We keep hearing from people who film alone: teachers, market sellers, vloggers. They want a phone gimbal on a travel tripod that keeps the picture steady and keeps them in frame while they move about, with nobody behind the phone. The gimbal must also come off and work one-handed. It's a mid-priced set, about 50,000 a year. We have an assembly hall, a tool room and the suppliers any camera accessory firm has: composites, sheet metal, moulders, foundries, machinists, extruders, springs, electronics and catalogue parts.

Phones are 65 to 80 mm wide, around 150 mm long and 8 mm thick, up to 250 g, held upright or sideways. The phone's middle must get up to 1.5 m for someone standing, and down to 0.75 m for low shots, on uneven ground. With the gimbal off, the tripod should pack to 600 mm or less. The gimbal alone should stay under 600 g. It must turn round and round without winding up, and look 45 degrees up and down from level with the tracking on. A charge should last a ten-hour day, and a little light on the face would help indoors.

People will also put a small camera on the tripod, up to 2.5 kg, and tip it on its side. So stick to the usual fittings: a 1/4-20 screw for camera or gimbal, a 1/4-20 socket in the gimbal's foot, a 38 mm dovetail plate with 45 degree flanks, and a 3/8-16 stud so that other heads fit our legs. Charging is USB-C. It's used indoors and out in dry weather, up to 40 °C.

---

**What the brief comes down to**

The set splits into legs with a column, a head, and a gimbal that unscrews. Two loads govern. The camera is 25 N; I design for 30 N on the release plate. The phone is 250 g on the motors.

**Reach against packed length**

1. *Four leg tubes, 245 mm long.* The lower three each stand out up to 210 mm and keep 35 mm inside the next, so a leg grows from 349 to 905 mm below its pivot. With the column down, the phone's middle is then at 1.30 m. Three tubes packing to the same length would reach 1.17 m and need 326 mm of column to make 1.5 m; four need 205 mm. A long column is the shakiest part of a tripod, so I accept three more locks.

2. *A two-stage column.* It adds 364 mm, for 1.66 m in all. A single 300 mm column would only just make 1.5 m, and would hold the phone 45 mm higher in the low position, where the column's foot reaches the ground.

3. *Aluminium tubes of 22, 19, 16 and 13 mm, 0.8 mm wall.* An extrusion can carry two inner ribs that stop the next tube spinning. Rolled carbon fibre would need added keys and costs more. Take a full-length leg at 80° with the payload shared evenly: 10 N at the foot, 0.89 m out, gives 8.9 N·m at the pivot and about 30 MPa in the plain tube wall. Even tripled at the 5 mm peg holes, that is about 90 MPa, and 6063-T6 yields at about 170 MPa.

4. *Twist locks.* A lever at each joint would stick out between the folded legs. Here a collar with 1 mm pitch draws a cone over a split acetal ring. Half a turn moves it 0.5 mm and closes the ring by 0.08 mm a side. One design in four sizes serves all 11 locks.

**Legs that stop at three spreads**

5. Each leg stops at 22, 50 or 80° from vertical on its own, for slopes and low shots. A sprung latch in the leg socket butts on steps in the hub. At 80° it carries 8.9 N·m / 12.2 mm = 730 N on a face 1.4 by 12.8 mm, or 41 MPa, where A380 yields at about 160 MPa. Each step lies flat on the nose as it stands there, so load holds the latch shut.

**A head that holds a camera on its side**

6. A 30 mm ball levels in one move, and a notch lets its stem drop to horizontal. With the camera's weight 50 mm above the plate, the lever is 95 mm and the ball must hold 2.9 N·m. At a friction of 0.2 on both seats, that takes 2.9 / (2 × 0.2 × 0.015) = 480 N.

7. A screw against the ball's side would push it off centre and shift the picture. Instead, the large knob draws two bronze wedges together under a cup and lifts it squarely. With 30° ramps and the same friction of 0.2, the M5 stud pulls about 260 N, some 0.26 N·m at a 30 mm knob. The head also pans, with a lock of its own.

**Three motors out of the picture**

8. The handle carries pan, pan carries roll, roll carries tilt. A level roll axis would put its 39 mm housing in front of the screen. I lean the axis 55° from vertical, so that the motor sits lower, on the screen side of the phone. The price is less room to look down.

9. All three motors are one bought type, 30 by 12 mm, with 25 N·mm continuous. The phone's centre sits 5 mm above the tilt axis and 4 mm to its screen side: 0.25 × 9.81 × 6.4 = 16 N·mm. That is the phone alone; the share of clamp and tracker, and the roll motor's load, have still to be worked out. The roll arm slides 10 mm each way to balance different phones.

10. Pan turns endlessly through a slip ring in its hollow shaft. Only supply, ground and data run through the arms, since each motor has its own board.

**Holding the phone and following the face**

11. Sprung jaws open from 58 to 90 mm, with an estimated 10 to 21 N each. A screw clamp would need a second hand. The clamp turns a quarter for sideways shots.

12. A tracker with camera and fill light docks by magnets on the right jaw, facing either way, so it works whichever phone camera is in use.

**A handle built round its cells**

13. Two 18650 cells give 7.4 V × 2.6 Ah = 19 Wh, or 12.8 h at a mean 1.5 W. One cell would give 6.4 h. Set one behind the other, they fit a grip 32 mm wide and 42.5 mm deep, soft skin included.

**How the pieces are made at 50,000 sets**

- Hub, sockets and latches: die-cast A380, with draft and cored pockets, machined only on fits.
- Leg and column tubes: drawn extrusions, sawn and drilled.
- Collars, sleeves, ball, head body, pan base, platform and knobs: turned 6061. Clamp, jaw and release plate: sawn from extruded sections and milled.
- Wedges: sintered, with one pressing direction.
- Gimbal arms and phone clamp back: moulded glass-filled nylon, for stiffness at low mass. The pan arm is two mouldings, because no mould draws two housings 55° apart.
- Handle shells, motor caps, jaws and tracker shell: moulded PC-ABS. Wedge rings are acetal; guide shims and ball liner are nylon.
- Feet, collar grips and pads: rubber. Leg sleeves: cut foam tube.
- Bought: motors, pack, slip ring, thumb stick, encoder, USB-C socket, tracker camera, contacts, magnets, screws, pins and washers.

**Order of assembly**

1. Bond the top tubes into their sockets, stretch the foam over two of them and pin in the latches.
2. Bond a threaded sleeve on each outer tube, load collar, ring and shims on the inner one and nest it. Add the feet. Bond the bush in the hub and bolt the legs to it.
3. Fit the column with its platform from above, then its end cap from below.
4. Load liner, ball, cup and wedges into the head from below, screw in the large knob, then close the head with the floor and base.
5. Fit motors and boards to the arms. Lay each lead in before its cover goes on, and solder as the arms meet.
6. Fit the phone clamp, then its lid and the motor caps.
7. Close the handle shells round pack, boards and pan motor.
8. Screw on the release plate, clamp it, and dock the tracker.

**Check against the brief**

- Phone at 1.5 m: met, 1.66 m.
- Phone down to 0.75 m: met, about 0.64 m, with the legs closed at 80° and the column drawn up until its foot clears the ground.
- Packed length 600 mm: met, 540 mm with the release plate on. The legs don't fold back over the head, which would pack shorter.
- Uneven ground: met, each leg sets its own length and spread.
- One-handed use: to be tested.
- Steady picture, tracking and face light with a 250 g phone: to be tested.
- Gimbal under 600 g: estimated 460 g, to be weighed.
- Phones 65 to 80 mm wide: met, 58 to 90 mm. Those wider than 72 mm or longer than 150 mm may have to be slid along the jaws before the quarter turn. The jaws aren't geared together, so the user centres the phone.
- Turning without winding up: met.
- 45° up: met with the phone's rear camera. The phone's foot, 70 mm from the tilt axis, swings away from the roll motor, and the pan motor's cap lies 90 mm below that axis. 45° down: **missed** upright, where the phone meets the roll motor at about 30°. With the front camera, up and down change places. Sideways it is met with phones to 76 mm wide; with wider ones the docked tracker touches at an estimated 22 to 34°. Tipping the handle on the ball head makes up the rest, but only while the gimbal faces one way. Before release the roll motor must move out along its axis until a 150 mm phone and the docked tracker swing past it; how far has to be worked out, with the roll arm's crank reshaped so that it still clears the pan motor, and the longer arms add mass and shift the balance. The model doesn't have these changes yet: it still shows the roll motor where the phone meets it, and the crank in its present shape.
- Ten hours: to be tested. I expect 12.8 h with the light off, but only about 10 h with it on, which leaves no margin. The pack must get 18650 cells of more than 2.6 Ah, or the light must draw less.
- 2.5 kg camera: to be tested for slip in locks and ball. The pivot sleeves have only 0.97 mm of brass round their M6 threads. Whether that stands the screws' tightening torque must be worked out before release, and the sleeves thickened if it doesn't.
- Camera on its side: the stem drops to horizontal; the ball's grip on 2.5 kg there is to be tested.
- Threads and dovetail: met, with a 1/4-20 camera screw and foot socket, a 3/8-16 head stud and a 38 mm plate with 45° flanks.
- USB-C charging: **missed** so far. The socket sits on the main board, behind the handle's opening. Its 5 V can't fill two cells in series, which need 8.4 V, so the board must also carry a step-up charger. That circuit has still to be laid out, and the model doesn't have it.
- Dry use to 40 °C: nothing is sealed. The main board should reach about 55 °C, to be tested. The pack's temperature must be measured too, as lithium cells mustn't be charged above about 45 °C.
- Mid price: not costed; suppliers have yet to quote for 50,000 sets a year.

design.py (build123d, millimetres) builds the pieces and their assembly, and ends with product, the parts list, where each made piece names the folder of its shop programs. Its other words: bodies: what moves as one, the first standing still; joins: how the copies of a body hold; joints: a tree, each at 0 in the pose drawn; stops: copies that meet at the end of a range; followers: pushed along until they touch; springs: their two ends; cables: drawn only; order: each copy with the way it comes from, and how far; show: about six seconds of the product at work; in_place: wound, tied or threaded where it sits; carries: the load of its use; yearly: how many are made in a year; spec: the ratings, loads, sizes and flows of such a product; turn: leaves its place by turning. Part 1 of 3:

FILE: design.py
"""Three-axis phone gimbal on a travel tripod with a ball head."""
from functools import cache
from math import cos, degrees, radians, sin, tan

from build123d import *


# Tubes and twist locks. A lock is named by its outer tube, and z = 0 is that tube's end.
TUBES = 22, 19, 16, 13
TUBE_STEP, TUBE_WALL, TUBE_L = 3, 0.8, 245
RIB_W, RIB_H, RIB_GAP, KEY_W, KEY_H = 3, 0.55, 0.2, 1.6, 0.6  # ribs and keyway against spinning
SHIM_T, SHIM_L, SHIM_PEG, SHIM_PEGS, BOND = 0.6, 35, 5, (TUBE_L - 26, TUBE_L - 9), 0.02
LOCK_PITCH, SLEEVE_L, RING_L, RING_T, RING_TAPER, SQUEEZE = 1, 15, 7, 1.6, 0.16, 0.04
NOTCH_D, NOTCH_Z = 3, 0.8  # the wedge ring's tab sits here
COLLAR_TOP, COLLAR_END = 16, -10
FOAM_D, FOAM_BORE, FOAM_L = 28.5, 21, 145  # stretched over the top tube
FOOT_D, FOOT_R, FOOT_SOLE, FOOT_DEPTH = 22, 12, 7, 10

# Hub and legs. A leg's origin is its pivot, with x outward and z up the leg.
LEG_WAYS, SPREADS, STEP_LIFTS = (-90, 150, 30), (22, 50, 80), (0, 7, 14)  # front, left, right; the wider spreads, and the latch's lift at each
DRAWN_OUT = (106, 115), (106, 88), (97, 106)  # second and third tube of each leg
PIVOT_R, PIVOT_D, LEG_L = 34.5, 8, 597
HUB_D, HUB_BORE, HUB_LOW, HUB_TOP, NECK_TOP, HUB_LOCK, RELIEF = 36, 27, -12, 16, 34.5, 25, 2
LUG_W, LUG_RADII, NOSE_ANGLE, WASHER_T = 12.8, (9, 10.4, 11.8, 13.2), -21, 1.6
SOCKET_D, SOCKET_L, TUBE_SEAT, FORK_L, FORK_W, CHEEK_R, CHEEK_CUT = 28, 56, 30, 25, 23, 8, 9
LATCH_PIN, LATCH_W, LATCH_LIFT, LATCH_SEAT = (5.3, -14.5), 26, 16, (9.5, -26)
SMALL_SPRING, LATCH_SPRING = (4.4, 0.4, 7), (4.4, 0.6, 7)  # outside, wire, fitted length
COLUMN_OUT, UPPER_OUT, BUSH_L = 68.5, 11, 10
PLATFORM_D, PLATFORM_H, STRAP_RING_T, STRAP_W, STRAP_WAY, STRAP_SLOT = 40, 15, 2, 18, 72, 18.5
STUD_D, STUD_PITCH, STUD_L, STUD_OUT = 9.525, 25.4 / 16, 16, 7  # 3/8-16 UNC head stud

# Ball head. Its origin is the underside of the base, with x toward the large knob.
HEAD_WAY, BASE_D, BASE_H, TICKS, BODY_D, BODY_TOP = -25, 41, 7.5, 24, 38, 55
BODY_BORE, FLOOR_D, FLOOR_LOW, FLOOR_TOP, DRUM_D, POST_D, SPANNER_R, GATE_FLAT = 31.6, 33, 15, 21, 23, 8, 8, 15.4
BALL_D, BALL_Z, STEM_D, STEM_TOP, TONGUE_W, TONGUE_H = 30, 46.5, 11, 26.5, 10, 1.5
SEAT_Z, SEAT_ANGLE, RAMP, RAMP_OFF, WEDGE_IN, WEDGE_OUT, WEDGE_W = 51, 30, 30, 17, 7, 14.2, 10
KNOB_Z, PAN_KNOB_Z, RING_LINE, INDEX_Z, INDEX_L = 27.5, 11.2, 35.5, 11, 5
BRAKE_D, BRAKE_W, PAN_STUD_L, PAN_TIP = 22, 3, 16, 1.5  # the pan knob's brass tip bears in a groove of the drum
CLAMP_W, CLAMP_L, CLAMP_R, CLAMP_FLOOR, CLAMP_H = 48, 36, 5, 9, 13
CLAMP_SPLIT, CLAMP_GAP, CLAMP_AXIS, GUIDE_Y = -15.5, 1.2, 4.5, 10
DOVETAIL, PLATE_L, PLATE_H, PAD_T, STOP_Y, PLATE_SLIDE = 38, 44, 8.5, 1.5, 17, 4  # 38 mm dovetail with 45 degree flanks
CAMERA_D, CAMERA_PITCH, CAMERA_OUT, CAMERA_SEAT, CAMERA_WAIST = 6.35, 25.4 / 20, 4.5, 4, 5.5  # 1/4-20 UNC camera screw

# Gimbal handle. Its origin is the middle of its foot, with the trigger toward -y.
GIMBAL_WAY, HANDLE_H, WALL, DRAFT, FASCIA_T = -35, 155.5, 2, 1, 0.5
GRIP_W, GRIP_DEPTH, GRIP_R, TOP_W, TOP_R = 31, 21, 14.5, 38, 6
FRONT, REAR = -1, 1
SWELL = {FRONT: (23, 96, 123), REAR: (28.5, 93, 108)}  # depth of the handle's head, and the heights between which it swells
SHELL_SCREWS = (0, 13.5), (0, 92), (-8.5, 143.5), (8.5, 143.5)
BASE_FLATS, BASE_STEM, BASE_FLOOR, BASE_TOP = 17, 10, 3.9, 8.8  # the base socket's flange clamps the handle's floor on the plate
PACK_Z, PACK_L, PACK_W, PACK_T = 18.7, 68, 37, 18.6  # two 18650 cells at their largest
MAIN_BOARD_Y, MAIN_SCREWS, USB_X, USB_Z, USB_T = -0.6, ((5.5, 134), (-6, 122.5)), -16.5, 131, 3.16  # the USB-C socket's mouth is flush with the board's edge
KEY_BOARD_Y, KEY_SCREWS, KEYS, STICK_Z = 21, ((-9.5, 134), (9.5, 122.5)), ((-5, 116), (5, 116)), 129.5
LAMPS, STICK_PIVOT, STICK_SWING = [(x, 121.5) for x in (-4, 0, 4)], 3, 15
DIMPLES, PLINTH_Y = ((-6.5, 140.5, 6), (2.5, 140.5, 2.5)), -24  # on the front of the head; round the trigger
TRIGGER_Z, TRIGGER_W, TRIGGER_H, TRIGGER_STOP, TRIGGER_TRAVEL, TRIGGER_PEGS = 109, 12, 18, -15, 0.5, 3.5
WHEEL_D, WHEEL_T, WHEEL_Y, WHEEL_Z, WHEEL_PUSH, SIDE_KEY_X, SIDE_KEY_Z = 31, 8.5, -6, 129, 0.5, 13, 108

# Motors and arms. A motor's origin is its fixed face, with z toward the rotor.
MOTOR_D, MOTOR_L, STATOR_PCD, ROTOR_PCD, BOARD_D, BOARD_T = 30, 12, 22, 12, 28, 1
CUP_R, CUP_WALL, STATOR_END, SEAM, SEAM_GAP, ROTOR_END, CAP_T = 19.5, 1.8, -6, 6, 0.2, 15.8, 1.2
PAN_Z, PAN_RIM, ROLL_SLOPE, ROLL_OUT, TILT_OUT, TILT_TURN = 156.5, -0.5, 55, 90.5, 92.5, 110  # the tilt motor clears a phone in landscape
CENTRE_X, CENTRE_Y, CENTRE_Z = 13.5, -13, 263.5  # the clamp stands where roll and pan balance
TILT_RANGE, ROLL_RANGE, WIRE_WINDOW, PAN_HEEL = 325, 325, ROLL_SLOPE - TILT_TURN, 8
CATCH_R, CATCH, CATCH_W, CATCH_L, HOOK_L, HOOK_T, CATCH_TURN = 16.8, 0.45, 4, 6, 7.6, 1.1, 30  # hooks of the motors' caps
LOCK_W, LOCK_L, LOCK_TRAVEL, LOCK_NUB, LEAF_ARC, LOCK_RIDGE = 4, 5.4, 2, 3, 76, ((CUP_R, 0.5), (CUP_R - 0.35, 0), (CUP_R, -0.5))
ARM_W, ARM_T, CHANNEL, COVER_T, ARM_END, BALANCE, CRANK_RUN, CRANK_RISE = 19, 6.8, 4.4, 1.5, 35, 10, 40, 46  # the crank clears the pan motor over the whole balance slide
TILT_ARM_W, TILT_ARM_FRONT, SWIVEL_D, SWIVEL_BORE, SWIVEL_FRONT, SWIVEL_PEG, SWIVEL_L = 22, -18, 34, 26.6, -20, 10.6, 5.2
GIB_W, GIB_H, GIB_T, NUT_Y, NUT_T, WAVE_H, THRUST_R, DETENT = 10, 8, 1, 15, 3.2, 0.8, 15.75, 0.25
SLIDE_SCREWS = [(x, y) for x in (-8.5, 8.5) for y in (-13.5, 13.5)]

# Phone clamp and tracker. Their origin is where the tilt and swivel axes cross.
PHONE_W, PHONE_H, PHONE_T, PHONE_UP, PHONE_WIDTHS = 71.5, 150, 8.3, 5, (58, 90)
BACK_W, BACK_H, BACK_FRONT, BACK_REAR, BACK_WALL = 50, 41, -8.6, -1.8, 1.6
JAW_IN, JAW_PAD, JAW_OUT, JAW_FRONT, JAW_REAR = -4, 4, 7.5, -10, 10.7  # the first three from the phone's edge
ROD_D, ROD_L, ROD_Y, ROD_ZS, ROD_IN, LID_SCREW_X = 2.5, 55, -4.4, (15.8, -9.6), 9, 19.5
TRACKER_W, TRACKER_H, TRACKER_FRONT, BEZEL_L, TRACKER_L, LENS_Z = 16, 42, -9, 4, 28, 13
JAW_DIMPLE = 2.5, JAW_FRONT, 11
DOCK_Y, DOCK_BOSS, DOCK_H, CONTACTS = 4, (13.4, 7), 1.6, (11, 4, 3)
DOCK_MAGNETS, MAGNET_D, MAGNET_T = (-12, 12), 8, 3  # like poles outward, so that the tracker docks facing either way

# Where the leads meet each board
PACK_PLUG, BUS_PLUG, WHEEL_PADS, KEYS_OUT, KEYS_IN = (6.6, 117), (-1, 118), (8.6, WHEEL_Z + 1.27), (3.5, 125), (0, 122)
MOTOR_IN, MOTOR_OUT, MOTOR_PADS = (-5.5, 9.5), (-5.5, -9.5), 8.8
SENSOR_IN, SENSOR_OUT, LIGHT_IN, LIGHT_OUT = (-6.2, 0), (13.2, -2), (-1, -9), (-0.6, 2.5)

X, Y, Z = Vector(1, 0, 0), Vector(0, 1, 0), Vector(0, 0, 1)
CUT, KEEP = Mode.SUBTRACT, Mode.INTERSECT
PIVOT_Z = (LEG_L + FOOT_SOLE - FOOT_R) * cos(radians(SPREADS[0])) + FOOT_R
CUP_IN, PHONE_Y = CUP_R - CUP_WALL, BACK_REAR + BACK_WALL
SLIDE_TOP, THUMB_Z = ROTOR_END + COVER_T + ARM_T + 0.3, ROTOR_END + COVER_T + 2.8
TILT_ROOT, TILT_BACK = ROTOR_END + CAP_T - TILT_OUT, JAW_FRONT - 0.5 - COVER_T
JAW_SPRING = 3.8, 0.5, ROD_L - ROD_IN - (PHONE_W - PHONE_WIDTHS[0]) / 2 - 2
CAMERA_L = PLATE_H - CAMERA_SEAT + PAD_T + CAMERA_OUT

# Where the assemblies stand
HUB = Pos(0, 0, PIVOT_Z)
LEGS = [HUB * Rot(Z=a) * Pos(PIVOT_R, 0, 0) * Rot(Y=-SPREADS[0]) for a in LEG_WAYS]
NECK = HUB * Pos(0, 0, NECK_TOP) * Rot(Y=180)
COLUMN = NECK * Pos(0, 0, -COLUMN_OUT)
ENDS = {d: [leg * Pos(0, 0, -TUBE_SEAT - TUBE_L - sum(out[:k])) for leg, out in zip(LEGS, DRAWN_OUT)] for k, d in enumerate(TUBES[:3])}
ENDS[13] = [leg * Pos(0, 0, -LEG_L) for leg in LEGS]
LOCKS = {HUB_LOCK: [NECK], 22: ENDS[22] + [COLUMN], 19: ENDS[19], 16: ENDS[16]}
UPPER = COLUMN * Pos(0, 0, -UPPER_OUT)
STRAP = Pos(UPPER.position) * Rot(Z=STRAP_WAY)
HEAD = Pos(UPPER.position) * Pos(0, 0, STRAP_RING_T + PLATFORM_H) * Rot(Z=HEAD_WAY)
CLAMP = Pos(HEAD.position) * Pos(0, 0, BALL_Z + STEM_TOP) * Rot(Z=GIMBAL_WAY)
BALL_KNOB = HEAD * Pos(WEDGE_OUT, 0, KNOB_Z) * Rot(Y=90)
PAN_KNOB = HEAD * Pos(0, BRAKE_D / 2, PAN_KNOB_Z) * Rot(X=-90)
CLAMP_KNOB = CLAMP * Pos(-CLAMP_W / 2, 0, CLAMP_AXIS) * Rot(Y=-90)
PLATE = CLAMP * Pos(0, 0, CLAMP_FLOOR)
HANDLE = PLATE * Pos(0, 0, PLATE_H + PAD_T)
WHEEL = HANDLE * Pos(TOP_W / 2, 0, WHEEL_Z) * Rot(Z=-DRAFT) * Pos(0, WHEEL_Y, 0) * Rot(Y=90)
DIAL = WHEEL * Pos(0, 0, WHEEL_PUSH)
TRIGGER = HANDLE * Pos(0, TRIGGER_STOP, TRIGGER_Z) * Rot(X=90)
SIDE_KEY = HANDLE * Pos(SIDE_KEY_X, 2.4, SIDE_KEY_Z) * Rot(Y=90)
MAIN_BOARD = HANDLE * Pos(0, MAIN_BOARD_Y, 0) * Rot(X=90)
USB_SOCKET = MAIN_BOARD * Pos(USB_X, USB_Z, BOARD_T + USB_T / 2) * Rot(Y=-90)
KEY_BOARD = HANDLE * Pos(0, KEY_BOARD_Y + BOARD_T, 0) * Rot(X=90)
STICK = KEY_BOARD * Pos(0, STICK_Z, 0) * Rot(X=180)
PAN = HANDLE * Pos(0, 0, PAN_Z)
CENTRE = HANDLE * Pos(CENTRE_X, CENTRE_Y, CENTRE_Z)
ROLL_ON_PAN = Pos(0, CENTRE_Y, CENTRE_Z - PAN_Z) * Rot(X=ROLL_SLOPE) * Pos(0, 0, -ROLL_OUT)
TILT_ON_ROLL = Pos(CENTRE_X - TILT_OUT, 0, ROLL_OUT) * Rot(X=-ROLL_SLOPE) * Rot(Y=90) * Rot(Z=TILT_TURN)
TILT_ON_CENTRE = Pos(-TILT_OUT, 0, 0) * Rot(Y=90) * Rot(Z=TILT_TURN)
ROLL, TILT = PAN * ROLL_ON_PAN, CENTRE * TILT_ON_CENTRE
MOTORS = PAN, ROLL, TILT
STATOR_MOUTH, PAN_MOUTH = Pos(0, 0, STATOR_END) * Rot(X=180, Z=CATCH_TURN), Pos(0, 0, ROTOR_END) * Rot(Z=CATCH_TURN)
DRIVES = [motor * Pos(0, 0, -CUP_WALL) * Rot(X=180) for motor in MOTORS]
THUMB = ROLL * Pos(0, ARM_W / 2 + GIB_T, THUMB_Z) * Rot(X=-90)
SWIVEL = CENTRE * Pos(0, JAW_FRONT - SWIVEL_L, 0) * Rot(X=90)
SENSOR = CENTRE * Pos(0, BACK_FRONT + BACK_WALL, 0) * Rot(X=-90)
JAWS = [CENTRE * Rot(Y=a) * Pos(PHONE_W / 2, 0, 0) for a in (0, 180)]
RODS = [jaw * Pos(JAW_IN + ROD_IN - ROD_L, ROD_Y, z) * Rot(Y=90) for jaw in JAWS for z in ROD_ZS]
DOCK = JAWS[0] * Pos(JAW_OUT, DOCK_Y, 0) * Rot(Y=90)
TRACKER = JAWS[0] * Pos(JAW_OUT + TRACKER_W / 2, TRACKER_FRONT + BEZEL_L, 0) * Rot(X=90)
PHONE = CENTRE * Pos(0, PHONE_Y, PHONE_UP) * Rot(X=90)


def polar(r, angle):
    return r * cos(radians(angle)), r * sin(radians(angle))


def outline(*corners):
    """A sketch through (x, y) corners; a third figure rounds that corner."""
    with BuildSketch() as sketch:
        Polygon(*[c[:2] for c in corners], align=None)
        for x, y, radius in (c for c in corners if len(c) == 3):
            fillet(sketch.vertices().sort_by_distance((x, y, 0))[0], radius)
    return sketch.sketch


def oblong(w, h, r=0):
    """A rectangle with corners of radius r; at half the width its ends are round."""
    with BuildSketch() as sketch:
        if 2 * r >= min(w, h):
            SlotOverall(max(w, h), min(w, h), rotation=90 * (h > w))
        elif r:
            RectangleRounded(w, h, r)
        else:
            Rectangle(w, h)
    return sketch.sketch


def turn(*corners, mode=Mode.ADD, at=Pos(), arc=360, about=0):
    """Revolves (radius, z) corners; a shorter arc is centred on the direction about."""
    revolve(at * Rot(Z=about - arc / 2) * (Plane.XZ * outline(*corners)), Axis.Z.located(at), arc, mode=mode)


def peg(start, way, d, length, taper=0, mode=Mode.ADD):
    """A round boss that narrows by taper degrees a side."""
    plane, tip = Plane(start, z_dir=way), d / 2 - length * tan(radians(taper))
    add(Solid.make_cone(d / 2, tip, length, plane) if taper else Solid.make_cylinder(d / 2, length, plane), mode=mode)


def hole(start, way, d, depth, taper=0):
    peg(start, way, d, depth, taper, CUT)


def countersink(place):
    """The seat of a 2 mm countersunk screw."""
    turn((0, 1), (2.15, 1), (2.15, 0.15), (1.15, -0.85), (1.15, -3), (0, -3), at=place, mode=CUT)


def facing(side, y, x=0, z=0):
    """A sketch plane across y that looks to the FRONT or the REAR."""
    return Plane((x, y, z), x_dir=-side * X, z_dir=side * Y)


# ---------------------------------------------------------------- tripod


def tube_section(d, ribs=True, keyway=False):
    with BuildSketch() as bore:
        Circle(d / 2 - TUBE_WALL)
        if ribs:
            Rectangle(RIB_W, d, mode=CUT)
            Circle(d / 2 - TUBE_WALL - RIB_H)
            fillet(bore.vertices().filter_by(lambda v: abs(v.Y) > 1).sort_by(lambda v: abs(v.Y))[-4:], 0.25)
    with BuildSketch() as section:
        Circle(d / 2)
        add(bore.sketch, mode=CUT)
        if keyway:
            with Locations((0, d / 2)):
                Rectangle(KEY_W, 2 * KEY_H, mode=CUT)
    return section.sketch


def make_tube(d, ribs=True, keyway=False):
    with BuildPart() as tube:
        extrude(tube_section(d, ribs, keyway), TUBE_L)
        if ribs:
            hole((0, 0, NOTCH_Z), -X, NOTCH_D, d)
        if d < TUBES[0]:
            for z in SHIM_PEGS:
                hole((d, 0, z), -X, SHIM_PEG, 2 * d)
    return tube.part


def make_shim(d):
    """Half a guide, pegged to the top of an inner tube; the outer tube's ribs run between the halves."""
    r, low = d / 2, TUBE_L - SHIM_L
    with BuildPart() as shim:
        for z in SHIM_PEGS:
            peg((0, 0, z), X, SHIM_PEG - 0.1, d)
        turn((r - TUBE_WALL + 0.05, low), (r, low), (r, TUBE_L), (r - TUBE_WALL + 0.05, TUBE_L), mode=KEEP)
        turn((r, low), (r + SHIM_T, low), (r + SHIM_T, TUBE_L - 0.6), (r + SHIM_T - 0.2, TUBE_L), (r, TUBE_L))
        split(bisect_by=Plane.YZ.offset(RIB_W / 2 + RIB_GAP))
    return shim.part


def make_sleeve(d):
    bore, r = d / 2 + 0.05, (d + TUBE_STEP) / 2
    with BuildPart() as sleeve:
        turn((bore, 0), (r - 0.6, 0), (r, 0.6), (r, SLEEVE_L), (bore, SLEEVE_L))
    return sleeve.part


def make_wedge_ring(d):
    """The collar's cone squeezes it on the inner tube."""
    bore, r = (d - TUBE_STEP) / 2 - SQUEEZE, (d - TUBE_STEP) / 2 + RING_T + SQUEEZE
    with BuildPart() as ring:
        turn((bore, 0), (r, 0), (r, -3), (r - (RING_L - 3) * RING_TAPER, -RING_L), (bore, -RING_L))
        with Locations((r, 0, 0)):
            Box(6, 1.5, 3 * RING_L, mode=CUT)  # the slit lets it close
        tab = (d / 2 - TUBE_WALL, 0), (d / 2, 0), (d / 2, 2 * NOTCH_Z), (d / 2 - TUBE_WALL, 2 * NOTCH_Z)
        turn(*tab, arc=degrees(2 * (NOTCH_D - 0.6) / d), about=180)  # the tab keeps it from turning with the collar
    return ring.part


def make_collar(d):
    r, thread = (d - TUBE_STEP) / 2, (d + TUBE_STEP) / 2
    with BuildPart() as collar:
        turn((r + 0.3, COLLAR_END), (thread, COLLAR_END), (thread + 1, COLLAR_END + 1.5), (thread + 1, COLLAR_TOP), (thread, COLLAR_TOP),
             (thread, -3), (r + RING_T, -3), (r + RING_T + (COLLAR_END + 4) * RING_TAPER, COLLAR_END + 1), (r + 0.3, COLLAR_END + 1))
    return collar.part


def make_collar_grip(d):
    """Barrel-shaped and fluted on the tubes, straight and finely ribbed on the hub."""
    r, low = (d + TUBE_STEP) / 2 + 1 + BOND, COLLAR_END + 2
    with BuildPart() as grip:
        if d == HUB_LOCK:
            turn((r, low - 0.5), (r + 1.7, low - 0.5, 0.8), (r + 1.7, COLLAR_TOP - 5), (r + 0.9, COLLAR_TOP - 2), (r, COLLAR_TOP - 2))
        else:
            turn((r, low), (r + 0.9, low), (r + 1.9, low + 11, 90), (r + 0.9, COLLAR_TOP - 0.5), (r, COLLAR_TOP - 0.5))
        flutes, flute_r = (22, 1.3) if d == HUB_LOCK else (12, 2.6)
        with PolarLocations(r + 1 + flute_r, flutes, 180 / flutes):
            Cylinder(flute_r, 40, mode=CUT)  # straight flutes
    return grip.part


def make_foam():
    with BuildPart() as foam:
        turn((FOAM_BORE / 2, 0), (FOAM_D / 2, 0), (FOAM_D / 2, -FOAM_L), (FOAM_BORE / 2, -FOAM_L))
    return foam.part


def make_foot():
    r, tip = TUBES[3] / 2 + 0.05, FOOT_R - FOOT_SOLE - FOOT_R / cos(radians(30))
    rim = tip + FOOT_D / 2 * tan(radians(30))
    with BuildPart() as foot:
        with BuildSketch(Plane.XZ):
            add(outline((0, tip, FOOT_R), (FOOT_D / 2, rim, 1), (FOOT_D / 2 - 1, FOOT_DEPTH, 1), (r, FOOT_DEPTH), (r, 0), (-FOOT_D / 2, 0), (-FOOT_D / 2, rim)))
            split(bisect_by=Plane.YZ)
        revolve(axis=Axis.Z)
    return foot.part


def lug_steps():
    """Root and crest of the step for each spread. It lies flat on the latch's lifted nose, so that the load holds the latch shut."""
    pin = Vector(LATCH_PIN)
    return [[(pin + (Vector(polar(r, NOSE_ANGLE)) - pin).rotate(Axis.Z, -lift)).rotate(Axis.Z, spread) for r in LUG_RADII[:2]] for spread, lift in zip(SPREADS, STEP_LIFTS)]

def hub_casting():
    r, low, top = HUB_D / 2, (0, -LUG_RADII[0]), (0, LUG_RADII[3])
    roots, crests = zip(*lug_steps())
    with BuildPart() as lug:
        with BuildSketch(Plane.XZ.shift_origin((PIVOT_R, 0, 0))):
            with BuildLine():
                for radius, start, end in zip(LUG_RADII, (low, *crests), (*roots, top)):
                    RadiusArc(start, end, -radius)
                for start, end in zip((*roots, top), (*crests, low)):
                    Line(start, end)
            make_face()
            add(outline(low, top, (-4, LUG_RADII[3], 8), (-13, 8, 4), (-21, 8), (-21, HUB_LOW), (-8, HUB_LOW, 3)))
        extrude(amount=LUG_W, both=True)
        extrude(Plane.YZ * lug_section(), 60, mode=KEEP)
        extrude(Pos(PIVOT_R - 6, 0, HUB_LOW) * oblong(21, 5.4, 2.7), 17, taper=2.5, mode=CUT)  # cored from below
    with BuildPart() as hub:
        turn((0, HUB_LOW), (r - 0.3, HUB_LOW, 1), (r, 0), (r - 0.4, HUB_TOP, 1.5), (14.9, HUB_TOP), (14.5, NECK_TOP + 0.5), (0, NECK_TOP + 0.5))
        with PolarLocations(0, 3):
            add(lug.part)
        hole((0, 0, HUB_LOW), Z, HUB_BORE, HUB_TOP - HUB_LOW - 4, DRAFT)
        hole((0, 0, NECK_TOP + 0.5), -Z, TUBES[0] + 1.4, 25, DRAFT)
        extrude(Pos(0, HUB_LOCK / 2 - 0.75, NECK_TOP + 0.5) * oblong(NOTCH_D, 2), -2.5, taper=3, mode=CUT)
    return hub.part

def lug_section():
    """Across a lug as cast: stock and draft on both cheeks."""
    w = LUG_W / 2 + 0.3
    return outline((w, -15), (w + 0.4, 0), (w, 15), (-w, 15), (-w - 0.4, 0), (-w, -15))


def make_hub():
    r = (HUB_LOCK + TUBE_STEP) / 2
    with BuildPart() as hub:
        add(hub_casting())
        turn((r, HUB_TOP), (20, HUB_TOP), (20, 40), (0, 40), (0, NECK_TOP), (r - 0.6, NECK_TOP), (r, NECK_TOP - 0.6), mode=CUT)
        turn((r - 0.7, HUB_TOP), (r, HUB_TOP), (r, HUB_TOP + RELIEF), (r - 0.7, HUB_TOP + RELIEF), mode=CUT)  # the collar tightens on over this relief
        with BuildSketch(), PolarLocations(PIVOT_R + 4, 3), GridLocations(0, LUG_W + 10, 1, 2):
            SlotOverall(36, 10)  # faces for the friction washers
        extrude(amount=15, both=True, mode=CUT)
        with PolarLocations(PIVOT_R, 3):
            Cylinder(PIVOT_D / 2, 20, rotation=(90, 0, 0), mode=CUT)
    return hub.part


def socket_casting():
    r, slot = SOCKET_D / 2, LUG_W / 2 + WASHER_T
    with BuildPart() as socket:
        with BuildSketch(Plane.XZ):
            add(outline((CHEEK_R + 0.4, -FORK_L), (CHEEK_R - 0.2, CHEEK_R, 7), (2 - CHEEK_R, CHEEK_R, 7), (-r - 3, -FORK_L)))
        extrude(amount=r, both=True)
        extrude(Plane.YZ * outline((-12.4, -FORK_L), (12.4, -FORK_L), (11.8, 9), (-11.8, 9)), 20, both=True, mode=KEEP)
        extrude(Plane.YZ * outline((0.9 - slot, -FORK_L), (slot - 0.9, -FORK_L), (slot - 0.3, 9), (0.3 - slot, 9)), 20, both=True, mode=CUT)
        extrude(Plane.XZ * outline((-r - 1, -FORK_L), (-9, -FORK_L), (-9.5, HUB_LOW), (-12, HUB_LOW)), slot, both=True)  # the heel stops the folded leg
        peg((0, 0, -FORK_L), Z, SOCKET_D, 40, DRAFT, KEEP)
        peg((0, 0, -FORK_L), -Z, SOCKET_D, SOCKET_L - FORK_L, 0.8)
        hole((0, 0, -SOCKET_L), Z, TUBES[0] - 0.5, SOCKET_L - TUBE_SEAT + 1, 1.5)
        hole((LATCH_SEAT[0], 0, -FORK_L), -Z, 5.2, -FORK_L - LATCH_SEAT[1], 5)
    return socket.part


def make_socket():
    with BuildPart() as socket:
        add(socket_casting())
        hole((0, 0, -SOCKET_L), Z, TUBES[0] + 0.1, SOCKET_L - TUBE_SEAT)
        with BuildSketch(Plane.XY.offset(-CHEEK_CUT)):
            Rectangle(40, LUG_W + 2 * WASHER_T)
            with GridLocations(0, FORK_W + 10, 1, 2):
                Rectangle(40, 10)
        extrude(amount=20, mode=CUT)
        hole((0, -20, 0), Y, PIVOT_D, 40)
        hole((LATCH_PIN[0], -20, LATCH_PIN[1]), Y, 2.98, 40)
    return socket.part


def latch_casting():
    nose, seat = polar(LUG_RADII[0] + 0.05, NOSE_ANGLE), LATCH_SEAT[1] + LATCH_SPRING[2]
    with BuildPart() as latch:
        with BuildSketch(Plane.XZ):
            add(outline(nose, polar(14, NOSE_ANGLE), (13, seat), (7, seat), (6.6, seat - 1), (5.4, seat - 1), (1.4, -14.5, 3), (6.8, -8)))
        extrude(amount=6.8, both=True, taper=DRAFT)
        with BuildSketch(Plane.XZ):
            add(outline((11.5, -6.5), (12.8, -4.6), (14.8, -4.6, 0.8), (14.8, -17), (15.6, -21, 0.8), (12, -21), (11.5, -17)))  # thumb plate
        extrude(amount=LATCH_W / 2, both=True, taper=DRAFT)
        for side in (FRONT, REAR):  # cored
            extrude(facing(-side, side * 6.8, 9.6, -13) * oblong(3, 8, 1.5), 5.3, taper=3, mode=CUT)
    return latch.part


def make_latch():
    with BuildPart() as latch:
        add(latch_casting())
        hole((LATCH_PIN[0], -10, LATCH_PIN[1]), Y, 3.1, 20)
    return latch.part


def make_pivot():
    r, half = PIVOT_D / 2 - 0.03, FORK_W / 2 - 0.5  # short of the cheeks, so that the screws squeeze them
    with BuildPart() as pivot:
        turn((3, -half), (r, -half), (r, half - 0.4), (r - 0.4, half), (3, half))
    return pivot.part


def make_spring(outside, wire, length):
    with BuildPart() as spring:
        peg((0, 0, 0), Z, outside, length)
        hole((0, 0, 0), Z, outside - 2 * wire, length)
    return spring.part


def make_column_bush():
    with BuildPart() as bush:
        peg((0, 0, 0), Z, HUB_BORE - 0.1, BUSH_L, DRAFT)
        peg((0, 0, 0), -Z, HUB_BORE + 3, 1.2)
        hole((0, 0, -1.2), Z, TUBES[0] + 0.15, BUSH_L + 1.2, -0.55)
        extrude(Pos(0, TUBES[0] / 2 + 1 - KEY_H, -1.2) * oblong(KEY_W - 0.2, 1.8), BUSH_L + 1.2, taper=0.55)  # key for the column
    return bush.part


def make_end_cap():
    r = TUBES[0] / 2 + 0.03
    with BuildPart() as cap:
        turn((0, 1.5), (r + 1.4, 1.5, 1.5), (r + 1.55, -6), (r + 0.06, -6), (r, 0), (0, 0))
    return cap.part


def make_platform():
    r, spigot = PLATFORM_D / 2, TUBES[1] / 2 - TUBE_WALL - 0.05
    with BuildPart() as platform:
        turn((0, 0), (r - 0.5, 0), (r, -0.5), (r, -3.5), (r - 1, -4.5), (13.5, -5.5), (11.5, -8), (11.5, -PLATFORM_H),
             (spigot, -PLATFORM_H), (spigot, -PLATFORM_H - 15.5), (spigot - 0.5, -PLATFORM_H - 16), (0, -PLATFORM_H - 16))
        hole((0, 0, 0), -Z, STUD_D, 12)
        hole((0, 0, 0), -Z, 8, 40)
    return platform.part


def make_strap_ring():
    with BuildPart() as ring:
        with BuildSketch():
            Circle(15.5)
            with Locations((12, 0)):
                RectangleRounded(2 * (STRAP_SLOT - 7.75), STRAP_W + 8, 4)
            Circle(TUBES[1] / 2 - TUBE_WALL, mode=CUT)
            with Locations((STRAP_SLOT, 0)):
                SlotOverall(STRAP_W + 2, 2.5, rotation=90, mode=CUT)
        extrude(amount=STRAP_RING_T)
    return ring.part


def make_strap():
    with BuildPart() as strap:
        with BuildSketch(Plane.XZ.shift_origin((STRAP_SLOT, 0, STRAP_RING_T))):
            inside = outline((0.6, 0, 0.5), (4.8, 0, 0.5), (9, -50, 90), (23, -102, 90), (34, -175, 8), (14, -175, 8), (19, -102, 90), (3, -50, 90), (0.6, -6, 20))
            offset(inside, 1.2)
            add(inside, mode=CUT)
        extrude(amount=STRAP_W / 2, both=True)
    return strap.part


# ---------------------------------------------------------------- ball head


def make_pan_base():
    r, drum = BASE_D / 2, DRUM_D / 2
    with BuildPart() as base:
        turn((0, 0), (r - 1, 0), (r, 1), (r, BASE_H - 1), (r - 1, BASE_H), (drum, BASE_H), (drum, FLOOR_LOW - 0.7), (drum - 0.7, FLOOR_LOW),
             (POST_D / 2 - 0.04, FLOOR_LOW), (POST_D / 2 - 0.04, FLOOR_TOP + 0.1), (0, FLOOR_TOP + 0.1))
        turn((BRAKE_D / 2, 0), (drum, 0), (drum, BRAKE_W), (BRAKE_D / 2, BRAKE_W), at=Pos(0, 0, PAN_KNOB_Z - BRAKE_W / 2), mode=CUT)
        hole((0, 0, 0), Z, STUD_D, 9.5)
        hole((0, 0, 0), Z, 8, 12)
        hole((0, 0, 0), Z, 5, 30)
        for y in (-SPANNER_R, SPANNER_R):
            hole((0, y, 0), Z, 3, 20)  # a pin spanner reaches the floor through these
        with BuildSketch(), PolarLocations(r + 0.7, TICKS, 180 / TICKS):
            Circle(1)  # ticks of the pan scale
        extrude(amount=BASE_H, mode=CUT)
    return base.part


def make_head_floor():
    r = FLOOR_D / 2
    with BuildPart() as floor:
        turn((POST_D / 2, FLOOR_LOW), (r, FLOOR_LOW), (r, FLOOR_TOP - 0.4), (r - 0.4, FLOOR_TOP), (POST_D / 2, FLOOR_TOP))
        for y in (-SPANNER_R, SPANNER_R):
            hole((0, y, FLOOR_LOW), Z, 3, 10)
    return floor.part


def make_pan_ring():
    """It runs on the base's drum, and carries the thread of the pan knob."""
    r, low, top = FLOOR_D / 2 + 0.25, BASE_H + 0.2, FLOOR_LOW - 0.3
    with BuildPart() as ring:
        turn((DRUM_D / 2 + 0.1, low), (r, low), (r, top), (DRUM_D / 2 + 0.1, top))
        hole((0, 0, PAN_KNOB_Z), Y, 4, 25)
    return ring.part


def seat_radius(z):
    return BODY_BORE / 2 - (z - SEAT_Z) * tan(radians(SEAT_ANGLE))


def make_head_body():
    r, low, thread = BODY_D / 2, BASE_H + 0.2, FLOOR_D / 2
    with BuildPart() as body:
        turn((thread + 0.3, low), (r, low), (r, 45), (r - 1.2, BODY_TOP - 0.6), (r - 1.8, BODY_TOP), (seat_radius(BODY_TOP - 0.5), BODY_TOP),
             (seat_radius(BODY_TOP - 0.5), BODY_TOP - 0.5), (BODY_BORE / 2, SEAT_Z), (BODY_BORE / 2, FLOOR_TOP), (thread, FLOOR_TOP),
             (thread, FLOOR_LOW), (thread + 0.3, FLOOR_LOW))
        turn((r - 0.5, RING_LINE), (r, RING_LINE), (r, RING_LINE + 1), (r - 0.5, RING_LINE + 1), mode=CUT)
        extrude(facing(FRONT, 0.5 - r, z=INDEX_Z) * oblong(1, INDEX_L, 0.5), 1, mode=CUT)  # the pan scale is read at this mark
        extrude(facing(FRONT, 0, z=BALL_Z - STEM_D / 2 + 15) * oblong(STEM_D + 1, 30, STEM_D), 25, mode=CUT)  # notch for the stem
        hole((0, 0, KNOB_Z), X, 9.5, 25)
        hole((0, 0, PAN_KNOB_Z), Y, 4.5, 25)
    return body.part


def make_ball():
    with BuildPart() as ball:
        with BuildSketch(Plane.XZ) as half:
            Circle(BALL_D / 2)
            add(outline((0, 0), (STEM_D / 2, 0), (STEM_D / 2, STEM_TOP - 4, 4), (8.5, STEM_TOP - 1), (8.5, STEM_TOP + TONGUE_H), (0, STEM_TOP + TONGUE_H)))
            split(bisect_by=Plane.YZ)
            fillet(half.vertices().sort_by_distance((STEM_D / 2, BALL_D / 2, 0))[0], 1.6)
        revolve(axis=Axis.Z)
        with BuildSketch(Plane.XY.offset(STEM_TOP)), GridLocations(TONGUE_W + 10, 0, 2, 1):
            Rectangle(10, 20)  # the tongue keys the clamp
        extrude(amount=TONGUE_H, mode=CUT)
        hole((0, 0, STEM_TOP + TONGUE_H), -Z, 5, 10.5)
        hole((0, 0, STEM_TOP + TONGUE_H), -Z, 4.2, 13)
    return ball.part


def make_liner():
    top = BODY_TOP - 1.5
    with BuildPart() as liner:
        turn((0, BALL_Z + 2), (seat_radius(SEAT_Z + 0.1), BALL_Z + 2), (seat_radius(SEAT_Z + 0.1), SEAT_Z + 0.1), (seat_radius(top), top), (0, top))
        with Locations((0, 0, BALL_Z)):
            Sphere(BALL_D / 2, mode=CUT)
            Box(STEM_D + 2, 20, 20, align=(Align.CENTER, Align.MAX, Align.CENTER), mode=CUT)
    return liner.part


def ramp_z(x):
    """Height of the faces on which the wedges lift the cup."""
    return BALL_Z - RAMP_OFF / cos(radians(RAMP)) + x * tan(radians(RAMP))


def make_ball_cup():
    r, low, top = BODY_BORE / 2 - 0.15, KNOB_Z + 3.5, BALL_Z - 8.2
    with BuildPart() as cup:
        turn((5.5, low), (8.2, low), (r, ramp_z(r) - 0.6), (r, top), (5.5, top))
        extrude(Plane.XZ * outline((0, ramp_z(0)), (20, ramp_z(20)), (20, 50), (-20, 50), (-20, ramp_z(20))), 20, both=True, mode=KEEP)
        with Locations((0, 0, BALL_Z)):
            Sphere(BALL_D / 2, mode=CUT)
        split(bisect_by=facing(FRONT, GATE_FLAT))
    return cup.part


def wedge_blank():
    with BuildPart() as wedge:
        with BuildSketch(Plane.XZ):
            add(outline((WEDGE_IN, FLOOR_TOP, 0.5), (WEDGE_OUT, FLOOR_TOP, 0.5), (WEDGE_OUT, ramp_z(WEDGE_OUT), 0.5), (WEDGE_IN, ramp_z(WEDGE_IN), 0.5)))
        extrude(amount=WEDGE_W / 2, both=True)
    return wedge.part


def make_wedge(bore):
    with BuildPart() as wedge:
        add(wedge_blank())
        hole((0, 0, KNOB_Z), X, bore, 20)
    return wedge.part


def make_knob(d, length, necks, thread, depth):
    """Necks of (diameter, length) from z = 0, then a grip in three bands with a sunk face."""
    r, z, steps = d / 2, 0, []
    for neck_d, neck_l in necks:
        steps += [(neck_d / 2, z), (neck_d / 2, z + neck_l)]
        z += neck_l
    with BuildPart() as knob:
        turn((0, 0), *steps, (r, z, d / 12), (r, z + length, d / 12), (0.7 * r, z + length), (0.7 * r, z + length - 0.6), (0, z + length - 0.6))
        for band in (z + length / 3, z + 2 * length / 3):
            turn((r - 0.7, band - 0.5), (r, band - 0.5), (r, band + 0.5), (r - 0.7, band + 0.5), mode=CUT)
        hole((0, 0, 0), Z, thread, depth)
        hole((0, 0, 0), Z, {4: 3.3, 5: 4.2}[thread], depth + 2)
    return knob.part


def make_ball_knob():
    return make_knob(30, 15, [(9, 6.3), (20, 2.5)], 5, 14)


def make_clamp_knob():
    return make_knob(17, 14, [(9, 9)], 5, 15)


def make_pan_knob():
    return make_knob(11, 9, [(7, 3)], 4, 7)


def clamp_side(side):
    """The outer corners of the clamp's section on one side: two grip grooves and the dovetail's lip."""
    out, lip = CLAMP_W / 2, DOVETAIL / 2 + 0.8
    grooves = [corner for z in (3.5, 8) for corner in ((out, z), (out - 0.7, z + 0.7), (out, z + 1.4))] if side > 0 else []
    corners = [(out, 0, 1), *grooves, (out, CLAMP_H, 1), (lip - 3.4, CLAMP_H), (lip - 3.4, CLAMP_FLOOR + 3.4), (lip - 0.5, CLAMP_FLOOR + 0.5), (lip - 0.5, CLAMP_FLOOR - 0.2 * (side < 0))]
    return [(side * x, *rest) for x, *rest in corners]


def clamp_section():
    w = TONGUE_W / 2 + 0.1
    return outline((CLAMP_SPLIT, 0), (-w, 0), (-w, TONGUE_H + 0.2), (w, TONGUE_H + 0.2), (w, 0), *clamp_side(1), (CLAMP_SPLIT, CLAMP_FLOOR))


def clamp_jaw_section():
    return outline((CLAMP_SPLIT - CLAMP_GAP, 0), *clamp_side(-1), (CLAMP_SPLIT - CLAMP_GAP, CLAMP_FLOOR - 0.2))


def make_clamp():
    with BuildPart() as clamp:
        extrude(Plane.XZ * clamp_section(), CLAMP_L / 2, both=True)
        extrude(oblong(CLAMP_W, CLAMP_L, CLAMP_R), CLAMP_H, mode=KEEP)
        with Locations((0, 0, CLAMP_FLOOR)):
            CounterSinkHole(2.75, 5.8, counter_sink_angle=90)
        with BuildSketch(Plane.XY.offset(CLAMP_FLOOR)), GridLocations(0, 2 * (STOP_Y - PLATE_SLIDE - 2.25 + 10), 1, 2):
            RectangleRounded(11, 20, 2)  # the plate's stop screws run here
        extrude(amount=-3, mode=CUT)
        hole((CLAMP_SPLIT, 0, CLAMP_AXIS), X, 5, 10)
        hole((CLAMP_SPLIT, 0, CLAMP_AXIS), X, 4.2, -CLAMP_SPLIT)
        for y in (-GUIDE_Y, GUIDE_Y):
            hole((CLAMP_SPLIT, y, CLAMP_AXIS), X, 5, SMALL_SPRING[2] - CLAMP_GAP)
            hole((CLAMP_SPLIT + SMALL_SPRING[2] - CLAMP_GAP, y, CLAMP_AXIS), X, 5, 1, 59)
            hole((CLAMP_SPLIT, y, CLAMP_AXIS), X, 2.98, 13)
    return clamp.part


def make_clamp_jaw():
    with BuildPart() as jaw:
        extrude(Plane.XZ * clamp_jaw_section(), CLAMP_L / 2, both=True)
        extrude(oblong(CLAMP_W, CLAMP_L, CLAMP_R), CLAMP_H, mode=KEEP)
        for y, d in ((-GUIDE_Y, 3.2), (0, 5.5), (GUIDE_Y, 3.2)):
            hole((0, y, CLAMP_AXIS), -X, d, 30)
    return jaw.part


def plate_section():
    w = DOVETAIL / 2
    side = [(w, 0), (w, 0.8), (w - 3.2, 4), (w - 3.2, 5.5), (w, 5.5, 0.5), (w, PLATE_H, 0.8)]
    return outline(*side, *[(-x, *rest) for x, *rest in reversed(side)])


def make_plate():
    with BuildPart() as plate:
        extrude(Plane.XZ * plate_section(), PLATE_L / 2, both=True)
        hole((0, 0, 0), Z, CAMERA_D, PLATE_H)
        hole((0, 0, 0), Z, 14, CAMERA_SEAT)
        for y in (-STOP_Y, STOP_Y):
            hole((0, y, 0), Z, 2.5, PLATE_H)
    return plate.part


def make_plate_pad():
    with BuildPart() as pad:
        with BuildSketch():
            RectangleRounded(28, 36, 8)
            Circle(5, mode=CUT)
        extrude(amount=PAD_T)
    return pad.part


# ---------------------------------------------------------------- gimbal handle


def ease(z, low, high):
    t = min(max((z - low) / (high - low), 0), 1)
    return t * t * (3 - 2 * t)


def handle_section(side, z, inset):
    depth, low, high = SWELL[side]
    wide, deep = ease(z, *SWELL[FRONT][1:]), ease(z - inset / 2, low, high)
    w = (GRIP_W + (TOP_W - GRIP_W) * wide) / 2 - inset
    y = GRIP_DEPTH + (depth - GRIP_DEPTH) * deep - inset
    r, tip = GRIP_R + (TOP_R - GRIP_R) * deep - inset, w - y * tan(radians(DRAFT))
    return Pos(0, 0, z) * outline((-w, 0), (w, 0), (tip, side * y, r), (-tip, side * y, r))


@cache
def handle_half(side, inset=0):
    """The solid half of the handle, less inset all over: a slim grip that swells into the head."""
    low, top = inset, HANDLE_H - inset
    with BuildPart() as half:
        loft([handle_section(side, z, inset) for z in range(90, 133, 3)])
        extrude(handle_section(side, 90, inset), -95)
        extrude(handle_section(side, 132, inset), 25)
        extrude(Plane.YZ * outline((0, low), (side * 30, low + 0.3), (side * 30, top - 0.3), (0, top)), 25, both=True, mode=KEEP)
        rims = [e for e in half.edges() if abs(e.center().Y) > 1 and not low + 1 < e.center().Z < top - 1]
        fillet(rims, max(2 - inset, 0.5))
    return half.part


def stand(side, x, z, y, d):
    """A boss of diameter d at y that grows out of a shell's wall."""
    peg((x, y, z), side * Y, d, 30, -0.6)


def web(side, x, z, y, w, h, r=0, mode=Mode.ADD):
    """A rib of w by h at y that grows out of a shell's wall."""
    extrude(facing(-side, y + side * 30, x, z) * oblong(w + 0.6, h + 0.6, r), 30, taper=0.57, mode=mode)


def shell_fittings(side):
    """Ribs that cradle the pack, carry the motor plate and key the base socket."""
    with BuildPart() as ribs:
        for z in (PACK_Z + 12, PACK_Z + PACK_L / 2, PACK_Z + PACK_L - 12):
            web(side, 0, z, 0, TOP_W, 1)
        w, y = PACK_T / 2 + 0.1, side * (PACK_W / 2 + 0.1)
        extrude(outline((-w - 0.2, 0), (w + 0.2, 0), (w, y * 0.7), (w / 2, y * 1.05), (-w / 2, y * 1.05), (-w, y * 0.7)), 90, mode=CUT)
        web(side, 0, PAN_Z - 5.9, side * 16, TOP_W, 1.6)
        web(side, 0, BASE_TOP - 2, side * 3, TOP_W, 1.4)
        add(Pos(0, 0, BASE_FLOOR) * make_hexagon(BASE_FLATS + 0.2, BASE_TOP), mode=CUT)
        web(side, 0, BASE_FLOOR - 1.4, 0, TOP_W, 2.6)
    return ribs.part


def shell_openings():
    """Half of each opening on the seam."""
    hole((0, 0, HANDLE_H - 3), Z, BOARD_D + 4.6, 5)
    hole((0, 0, 0), Z, BASE_STEM + 0.1, 5)
    extrude(Pos(-CUP_R, 0, PAN_Z + PAN_RIM - LOCK_TRAVEL) * oblong(8, LOCK_W), 5, mode=CUT)  # notch of the pan lock
    for side, depth in ((FRONT, 7), (REAR, 0.5)):
        extrude(facing(side, 0, -TOP_W / 2, USB_Z) * oblong(8, 13.2), depth, taper=2, mode=CUT)  # USB-C plug


@cache
def grip_zone():
    """Where the soft grip lies on the front shell; its lower edge sweeps up at the sides."""
    with BuildPart() as zone:
        extrude(Plane.YZ * outline((-25, 9), (-13, 12, 16), (-5, 27), (-5, 87.5, 3), (-25, 89)), 20, both=True)
    return zone.part


def grip_skin(outer, inner):
    with BuildPart() as skin:
        extrude(handle_section(FRONT, 0, outer), 90)
        extrude(handle_section(FRONT, 0, inner), 90, mode=CUT)
        add(grip_zone(), mode=KEEP)
    return skin.part


def trigger_window():
    return oblong(TRIGGER_W + 0.5, TRIGGER_H + 0.5, 3.25)

def make_front_shell():
    with BuildPart() as inside:
        add(shell_fittings(FRONT))
        for x, z in SHELL_SCREWS:
            stand(FRONT, x, z, 0, 5.8)
        for x, z in MAIN_SCREWS:
            stand(FRONT, x, z, MAIN_BOARD_Y - BOARD_T, 4.6)
        web(FRONT, 0, TRIGGER_Z, TRIGGER_STOP, TRIGGER_W + 3.4, TRIGGER_H + 3.4, 5)  # the trigger's guide
    with BuildPart() as room:
        add(handle_half(FRONT, WALL))
        add(inside.part, mode=CUT)
    with BuildPart() as shell:
        extrude(facing(FRONT, TRIGGER_STOP - 2, z=TRIGGER_Z) * oblong(TRIGGER_W + 6, TRIGGER_H + 6, 5), TRIGGER_STOP - 2 - PLINTH_Y, taper=5)
        fillet(shell.edges().group_by(Axis.Y)[0], 0.8)
        add(handle_half(FRONT))
        for x, z, d in DIMPLES:
            hole((x, -SWELL[FRONT][0], z), Y, d, 0.5, 30)
        add([room.part, grip_skin(-1, 0.9)], mode=CUT)
        shell_openings()
        for x, z in SHELL_SCREWS:
            hole((x, 0, z), -Y, 2.4, 18, 0.55)
        for x, z in MAIN_SCREWS:
            hole((x, 0, z), -Y, 1.85, 12, 0.55)
        extrude(facing(FRONT, TRIGGER_STOP, z=TRIGGER_Z) * trigger_window(), 12, taper=0.6, mode=CUT)
        extrude(Plane.YZ.offset(15) * Pos(WHEEL_Y + 6.4, WHEEL_Z) * notch(20, 7.2), 6, mode=CUT)
        extrude(Plane.YZ.offset(GRIP_W / 2 - 1) * Pos(-4, 7) * notch(12, 3), 2, mode=CUT)  # recess at the foot
    return shell.part

def notch(length, width):
    """A round-ended slot that widens toward +x."""
    return outline((-length / 2, -width / 2, width / 2 - 0.1), (length / 2, -width / 2 - 0.3), (length / 2, width / 2 + 0.3), (-length / 2, width / 2, width / 2 - 0.1))


def make_rear_shell():
    panel = SWELL[REAR][0]
    with BuildPart() as inside:
        add(shell_fittings(REAR))
        for x, z in SHELL_SCREWS:
            stand(REAR, x, z, 0, 8.8)
        for x, z in KEY_SCREWS:
            stand(REAR, x, z, KEY_BOARD_Y + BOARD_T, 4.6)
        for z in (SIDE_KEY_Z - 3.3, SIDE_KEY_Z + 3.3):  # they keep the side key in
            web(REAR, SIDE_KEY_X + 2.8, z, 0.5, 10, 1)
    with BuildPart() as room:
        add(handle_half(REAR, WALL))
        add(inside.part, mode=CUT)
    with BuildPart() as shell:
        add(handle_half(REAR))
        add(room.part, mode=CUT)
        shell_openings()
        for x, z in SHELL_SCREWS:
            hole((x, 0, z), Y, 3.3, WALL)
            hole((x, WALL, z), Y, 6.2, 30, -0.6)
        for x, z in KEY_SCREWS:
            hole((x, KEY_BOARD_Y + BOARD_T, z), Y, 1.8, 8, 0.55)
        extrude(facing(FRONT, GRIP_DEPTH + 3.5, 5, 101.7) * oblong(7, 1.5), GRIP_DEPTH + 3.5 - MAIN_BOARD_Y, taper=0.55)  # backs the board against the trigger
        for x, z, d in panel_holes():
            hole((x, panel + 1, z), -Y, d, WALL + 1.5)
        extrude(Plane.YZ.offset(12) * Pos(0, SIDE_KEY_Z) * Rot(Z=180) * notch(9.6, 4.7), 8, mode=CUT)
        extrude(facing(REAR, 0, SIDE_KEY_X + 0.1, SIDE_KEY_Z) * oblong(2.4, 9), 6.8, taper=0.6, mode=CUT)
    return shell.part


def panel_holes():
    return [(x, z, 6.4) for x, z in KEYS] + [(x, z, 2) for x, z in LAMPS] + [(0, STICK_Z, 9)]


def make_grip():
    with BuildPart() as grooves:
        with BuildSketch(facing(FRONT, -11)), Locations([(0, 26 + 4.6 * k) for k in range(12)]):
            SlotOverall(27, 1.8, rotation=32)
        extrude(amount=12)
        extrude(handle_section(FRONT, 0, 0.25), 90, mode=CUT)
    with BuildPart() as grip:
        add(grip_skin(-0.5, 0.9))
        add(grooves.part, mode=CUT)
    return grip.part


def make_fascia():
    with BuildPart() as fascia:
        extrude(Pos(0, 131) * oblong(25, 41, 3), FASCIA_T)
        for x, z, d in panel_holes():
            hole((x, z, 0), Z, d, 1)
    return fascia.part


def make_base_socket():  # 1/4-20 UNC
    with BuildPart() as socket:
        add(Pos(0, 0, BASE_FLOOR) * make_hexagon(BASE_FLATS, BASE_TOP - BASE_FLOOR))
        peg((0, 0, 0), Z, BASE_STEM, BASE_FLOOR)
        hole((0, 0, 0), Z, CAMERA_D, BASE_TOP)
    return socket.part


def make_trigger():
    """Its origin is the face of its flange; it stands out along z."""
    reach = MAIN_BOARD_Y - BOARD_T - TRIGGER_STOP
    with BuildPart() as trigger:
        extrude(oblong(TRIGGER_W, TRIGGER_H, 3), 16, taper=0.6)
        extrude(Plane.YZ * outline((-10, 0), (10, 0), (10, 10.5), (-4, 14.5, 5), (-10, 9.5)), 10, both=True, mode=KEEP)
        fillet([e for e in trigger.edges() if e.center().Z > 9.6 and (abs(e.center().X) > 1 or abs(e.center().Y) > 8)], 1)
        extrude(oblong(TRIGGER_W + 3, TRIGGER_H + 1, 3), -1.2)
        extrude(Pos(0, 0, -1.2) * oblong(TRIGGER_W - 3, TRIGGER_H - 3, 1.5), 11, taper=DRAFT, mode=CUT)
        peg((0, -TRIGGER_PEGS, 10), -Z, 3.6, 10 + reach - 2.3, 0.6)  # presses the switch, which ends its travel
        peg((0, TRIGGER_PEGS, 10), -Z, 4.4, 10 + reach - SMALL_SPRING[2], 0.6)  # seats the spring
        peg((0, TRIGGER_PEGS, 0), -Z, 3.2, reach - TRIGGER_TRAVEL - 0.7, 0.6)
    return trigger.part


def make_side_key():
    with BuildPart() as key:
        turn((0, -1.9), (1.5, -1.9), (1.5, -0.2), (4, -0.2), (4, 1), (2.25, 1), (2.2, 5.4, 0.8), (0, 5.4))
    return key.part


def make_keypad():
    with BuildPart() as pad:
        extrude(Pos(0, KEYS[0][1]) * oblong(19, 8, 4), 1)
        for x, z in KEYS:
            turn((0, 1.7), (1.5, 1.7), (1.5, 0.5), (3, 0.5), (3, -3.6, 0.8), (0, -3.6), at=Pos(x, z))
        extrude(Pos(0, KEYS[0][1]) * oblong(2, 7), SWELL[REAR][0] - WALL - KEY_BOARD_Y - BOARD_T)  # stands on the board
    return pad.part


def make_stick_cap():
    with BuildPart() as cap:
        turn((0, 8.8), (1.55, 8.8), (1.58, 5.3), (2.7, 5.3), (2.8, 9.3), (6, 9.3), (6, 11.3, 0.8), (0, 10.8))
    return cap.part


def make_wheel():
    r, top = WHEEL_D / 2, 0.5 + WHEEL_T
    with BuildPart() as wheel:
        turn((0, top), (3.6, top, 0.6), (3.8, top - 1), (5, top - 1), (5.2, top - 0.4), (8, top - 0.4), (8.2, top - 1), (9, top - 1), (r - 3, top - 0.2), (r - 3, top - 2),
             (r - 0.15, top - 2), (r, 0.5), (r - 2, 0.5), (r - 2.2, top - 3.8), (r - 4.5, top - 3.8), (r - 5, top - 2.8), (4.8, top - 2.8), (4.7, 3.2), (0, 3.2))
        for k in range(30):
            hole((*polar(r + 0.4, 12 * k + 6), 0), Z, 1.8, top, -1.3)
        extrude(Pos(0, 0, 3) * d_shaft(6.1), 4.9, mode=CUT)
    return wheel.part


def d_shaft(d):
    with BuildSketch() as shaft:
        Circle(d / 2)
        split(bisect_by=Plane.YZ.offset(-d / 4))
    return shaft.sketch


def make_wheel_bezel():
    r = WHEEL_D / 2
    with BuildPart() as bezel:
        turn((r - 2.95, 0), (r, 0), (r, 1), (r - 1, 2), (r - 2.95, 2))
    return bezel.part


def make_board(sketch, holes):
    with BuildPart() as board:
        extrude(sketch, BOARD_T)
        for x, y, d in holes:
            hole((x, y, 0), Z, d, BOARD_T)
    return board.part


def make_main_board():
    edge = outline((-12.5, 97.5, 1), (11, 97.5, 1), (11, 138.3, 1), (USB_X, 138.3, 1), (USB_X, 124.5, 1), (-12.5, 120, 1))
    return make_board(edge, [(x, z, 2.4) for x, z in MAIN_SCREWS])


def make_key_board():
    return make_board(Pos(0, 125.3) * oblong(27, 26, 2), [(x, z, 2.4) for x, z in KEY_SCREWS])


def make_motor_board():
    with BuildSketch() as disc:
        Circle(BOARD_D / 2)
        with Locations((BOARD_D / 2, 0)):
            RectangleRounded(6, 7, 1, mode=CUT)  # the motor's lead comes round here
    return make_board(disc.sketch, [(0, 0, 4)] + [(x, y, 2.2) for x, y in bolt_circle(STATOR_PCD)])


def make_sensor_board():
    return make_board(Pos(3.5, 0) * oblong(24, 11.6, 1), [])


def make_light_board():
    return make_board(outline((-6, -19, 5.9), (6, -19, 5.9), (6, 8.4, 1), (-6, 8.4, 1)), [])


# ---------------------------------------------------------------- motors and arms


def bolt_circle(d):
    return [polar(d / 2, a) for a in (60, 180, 300)]


def motor_seat(z, pcd):
    """Holes in a web for the wires and the motor's three screws."""
    for x, y, d in [(0, 0, 5)] + [(x, y, 2.3) for x, y in bolt_circle(pcd)]:
        hole((x, y, z), Z, d, CUP_WALL)


def cup_room(mouth, floor, at=Pos(), mode=CUT):
    turn((0, mouth), (CUP_IN, mouth), (CUP_IN - abs(mouth - floor) * tan(radians(DRAFT)), floor), (0, floor), at=at, mode=mode)
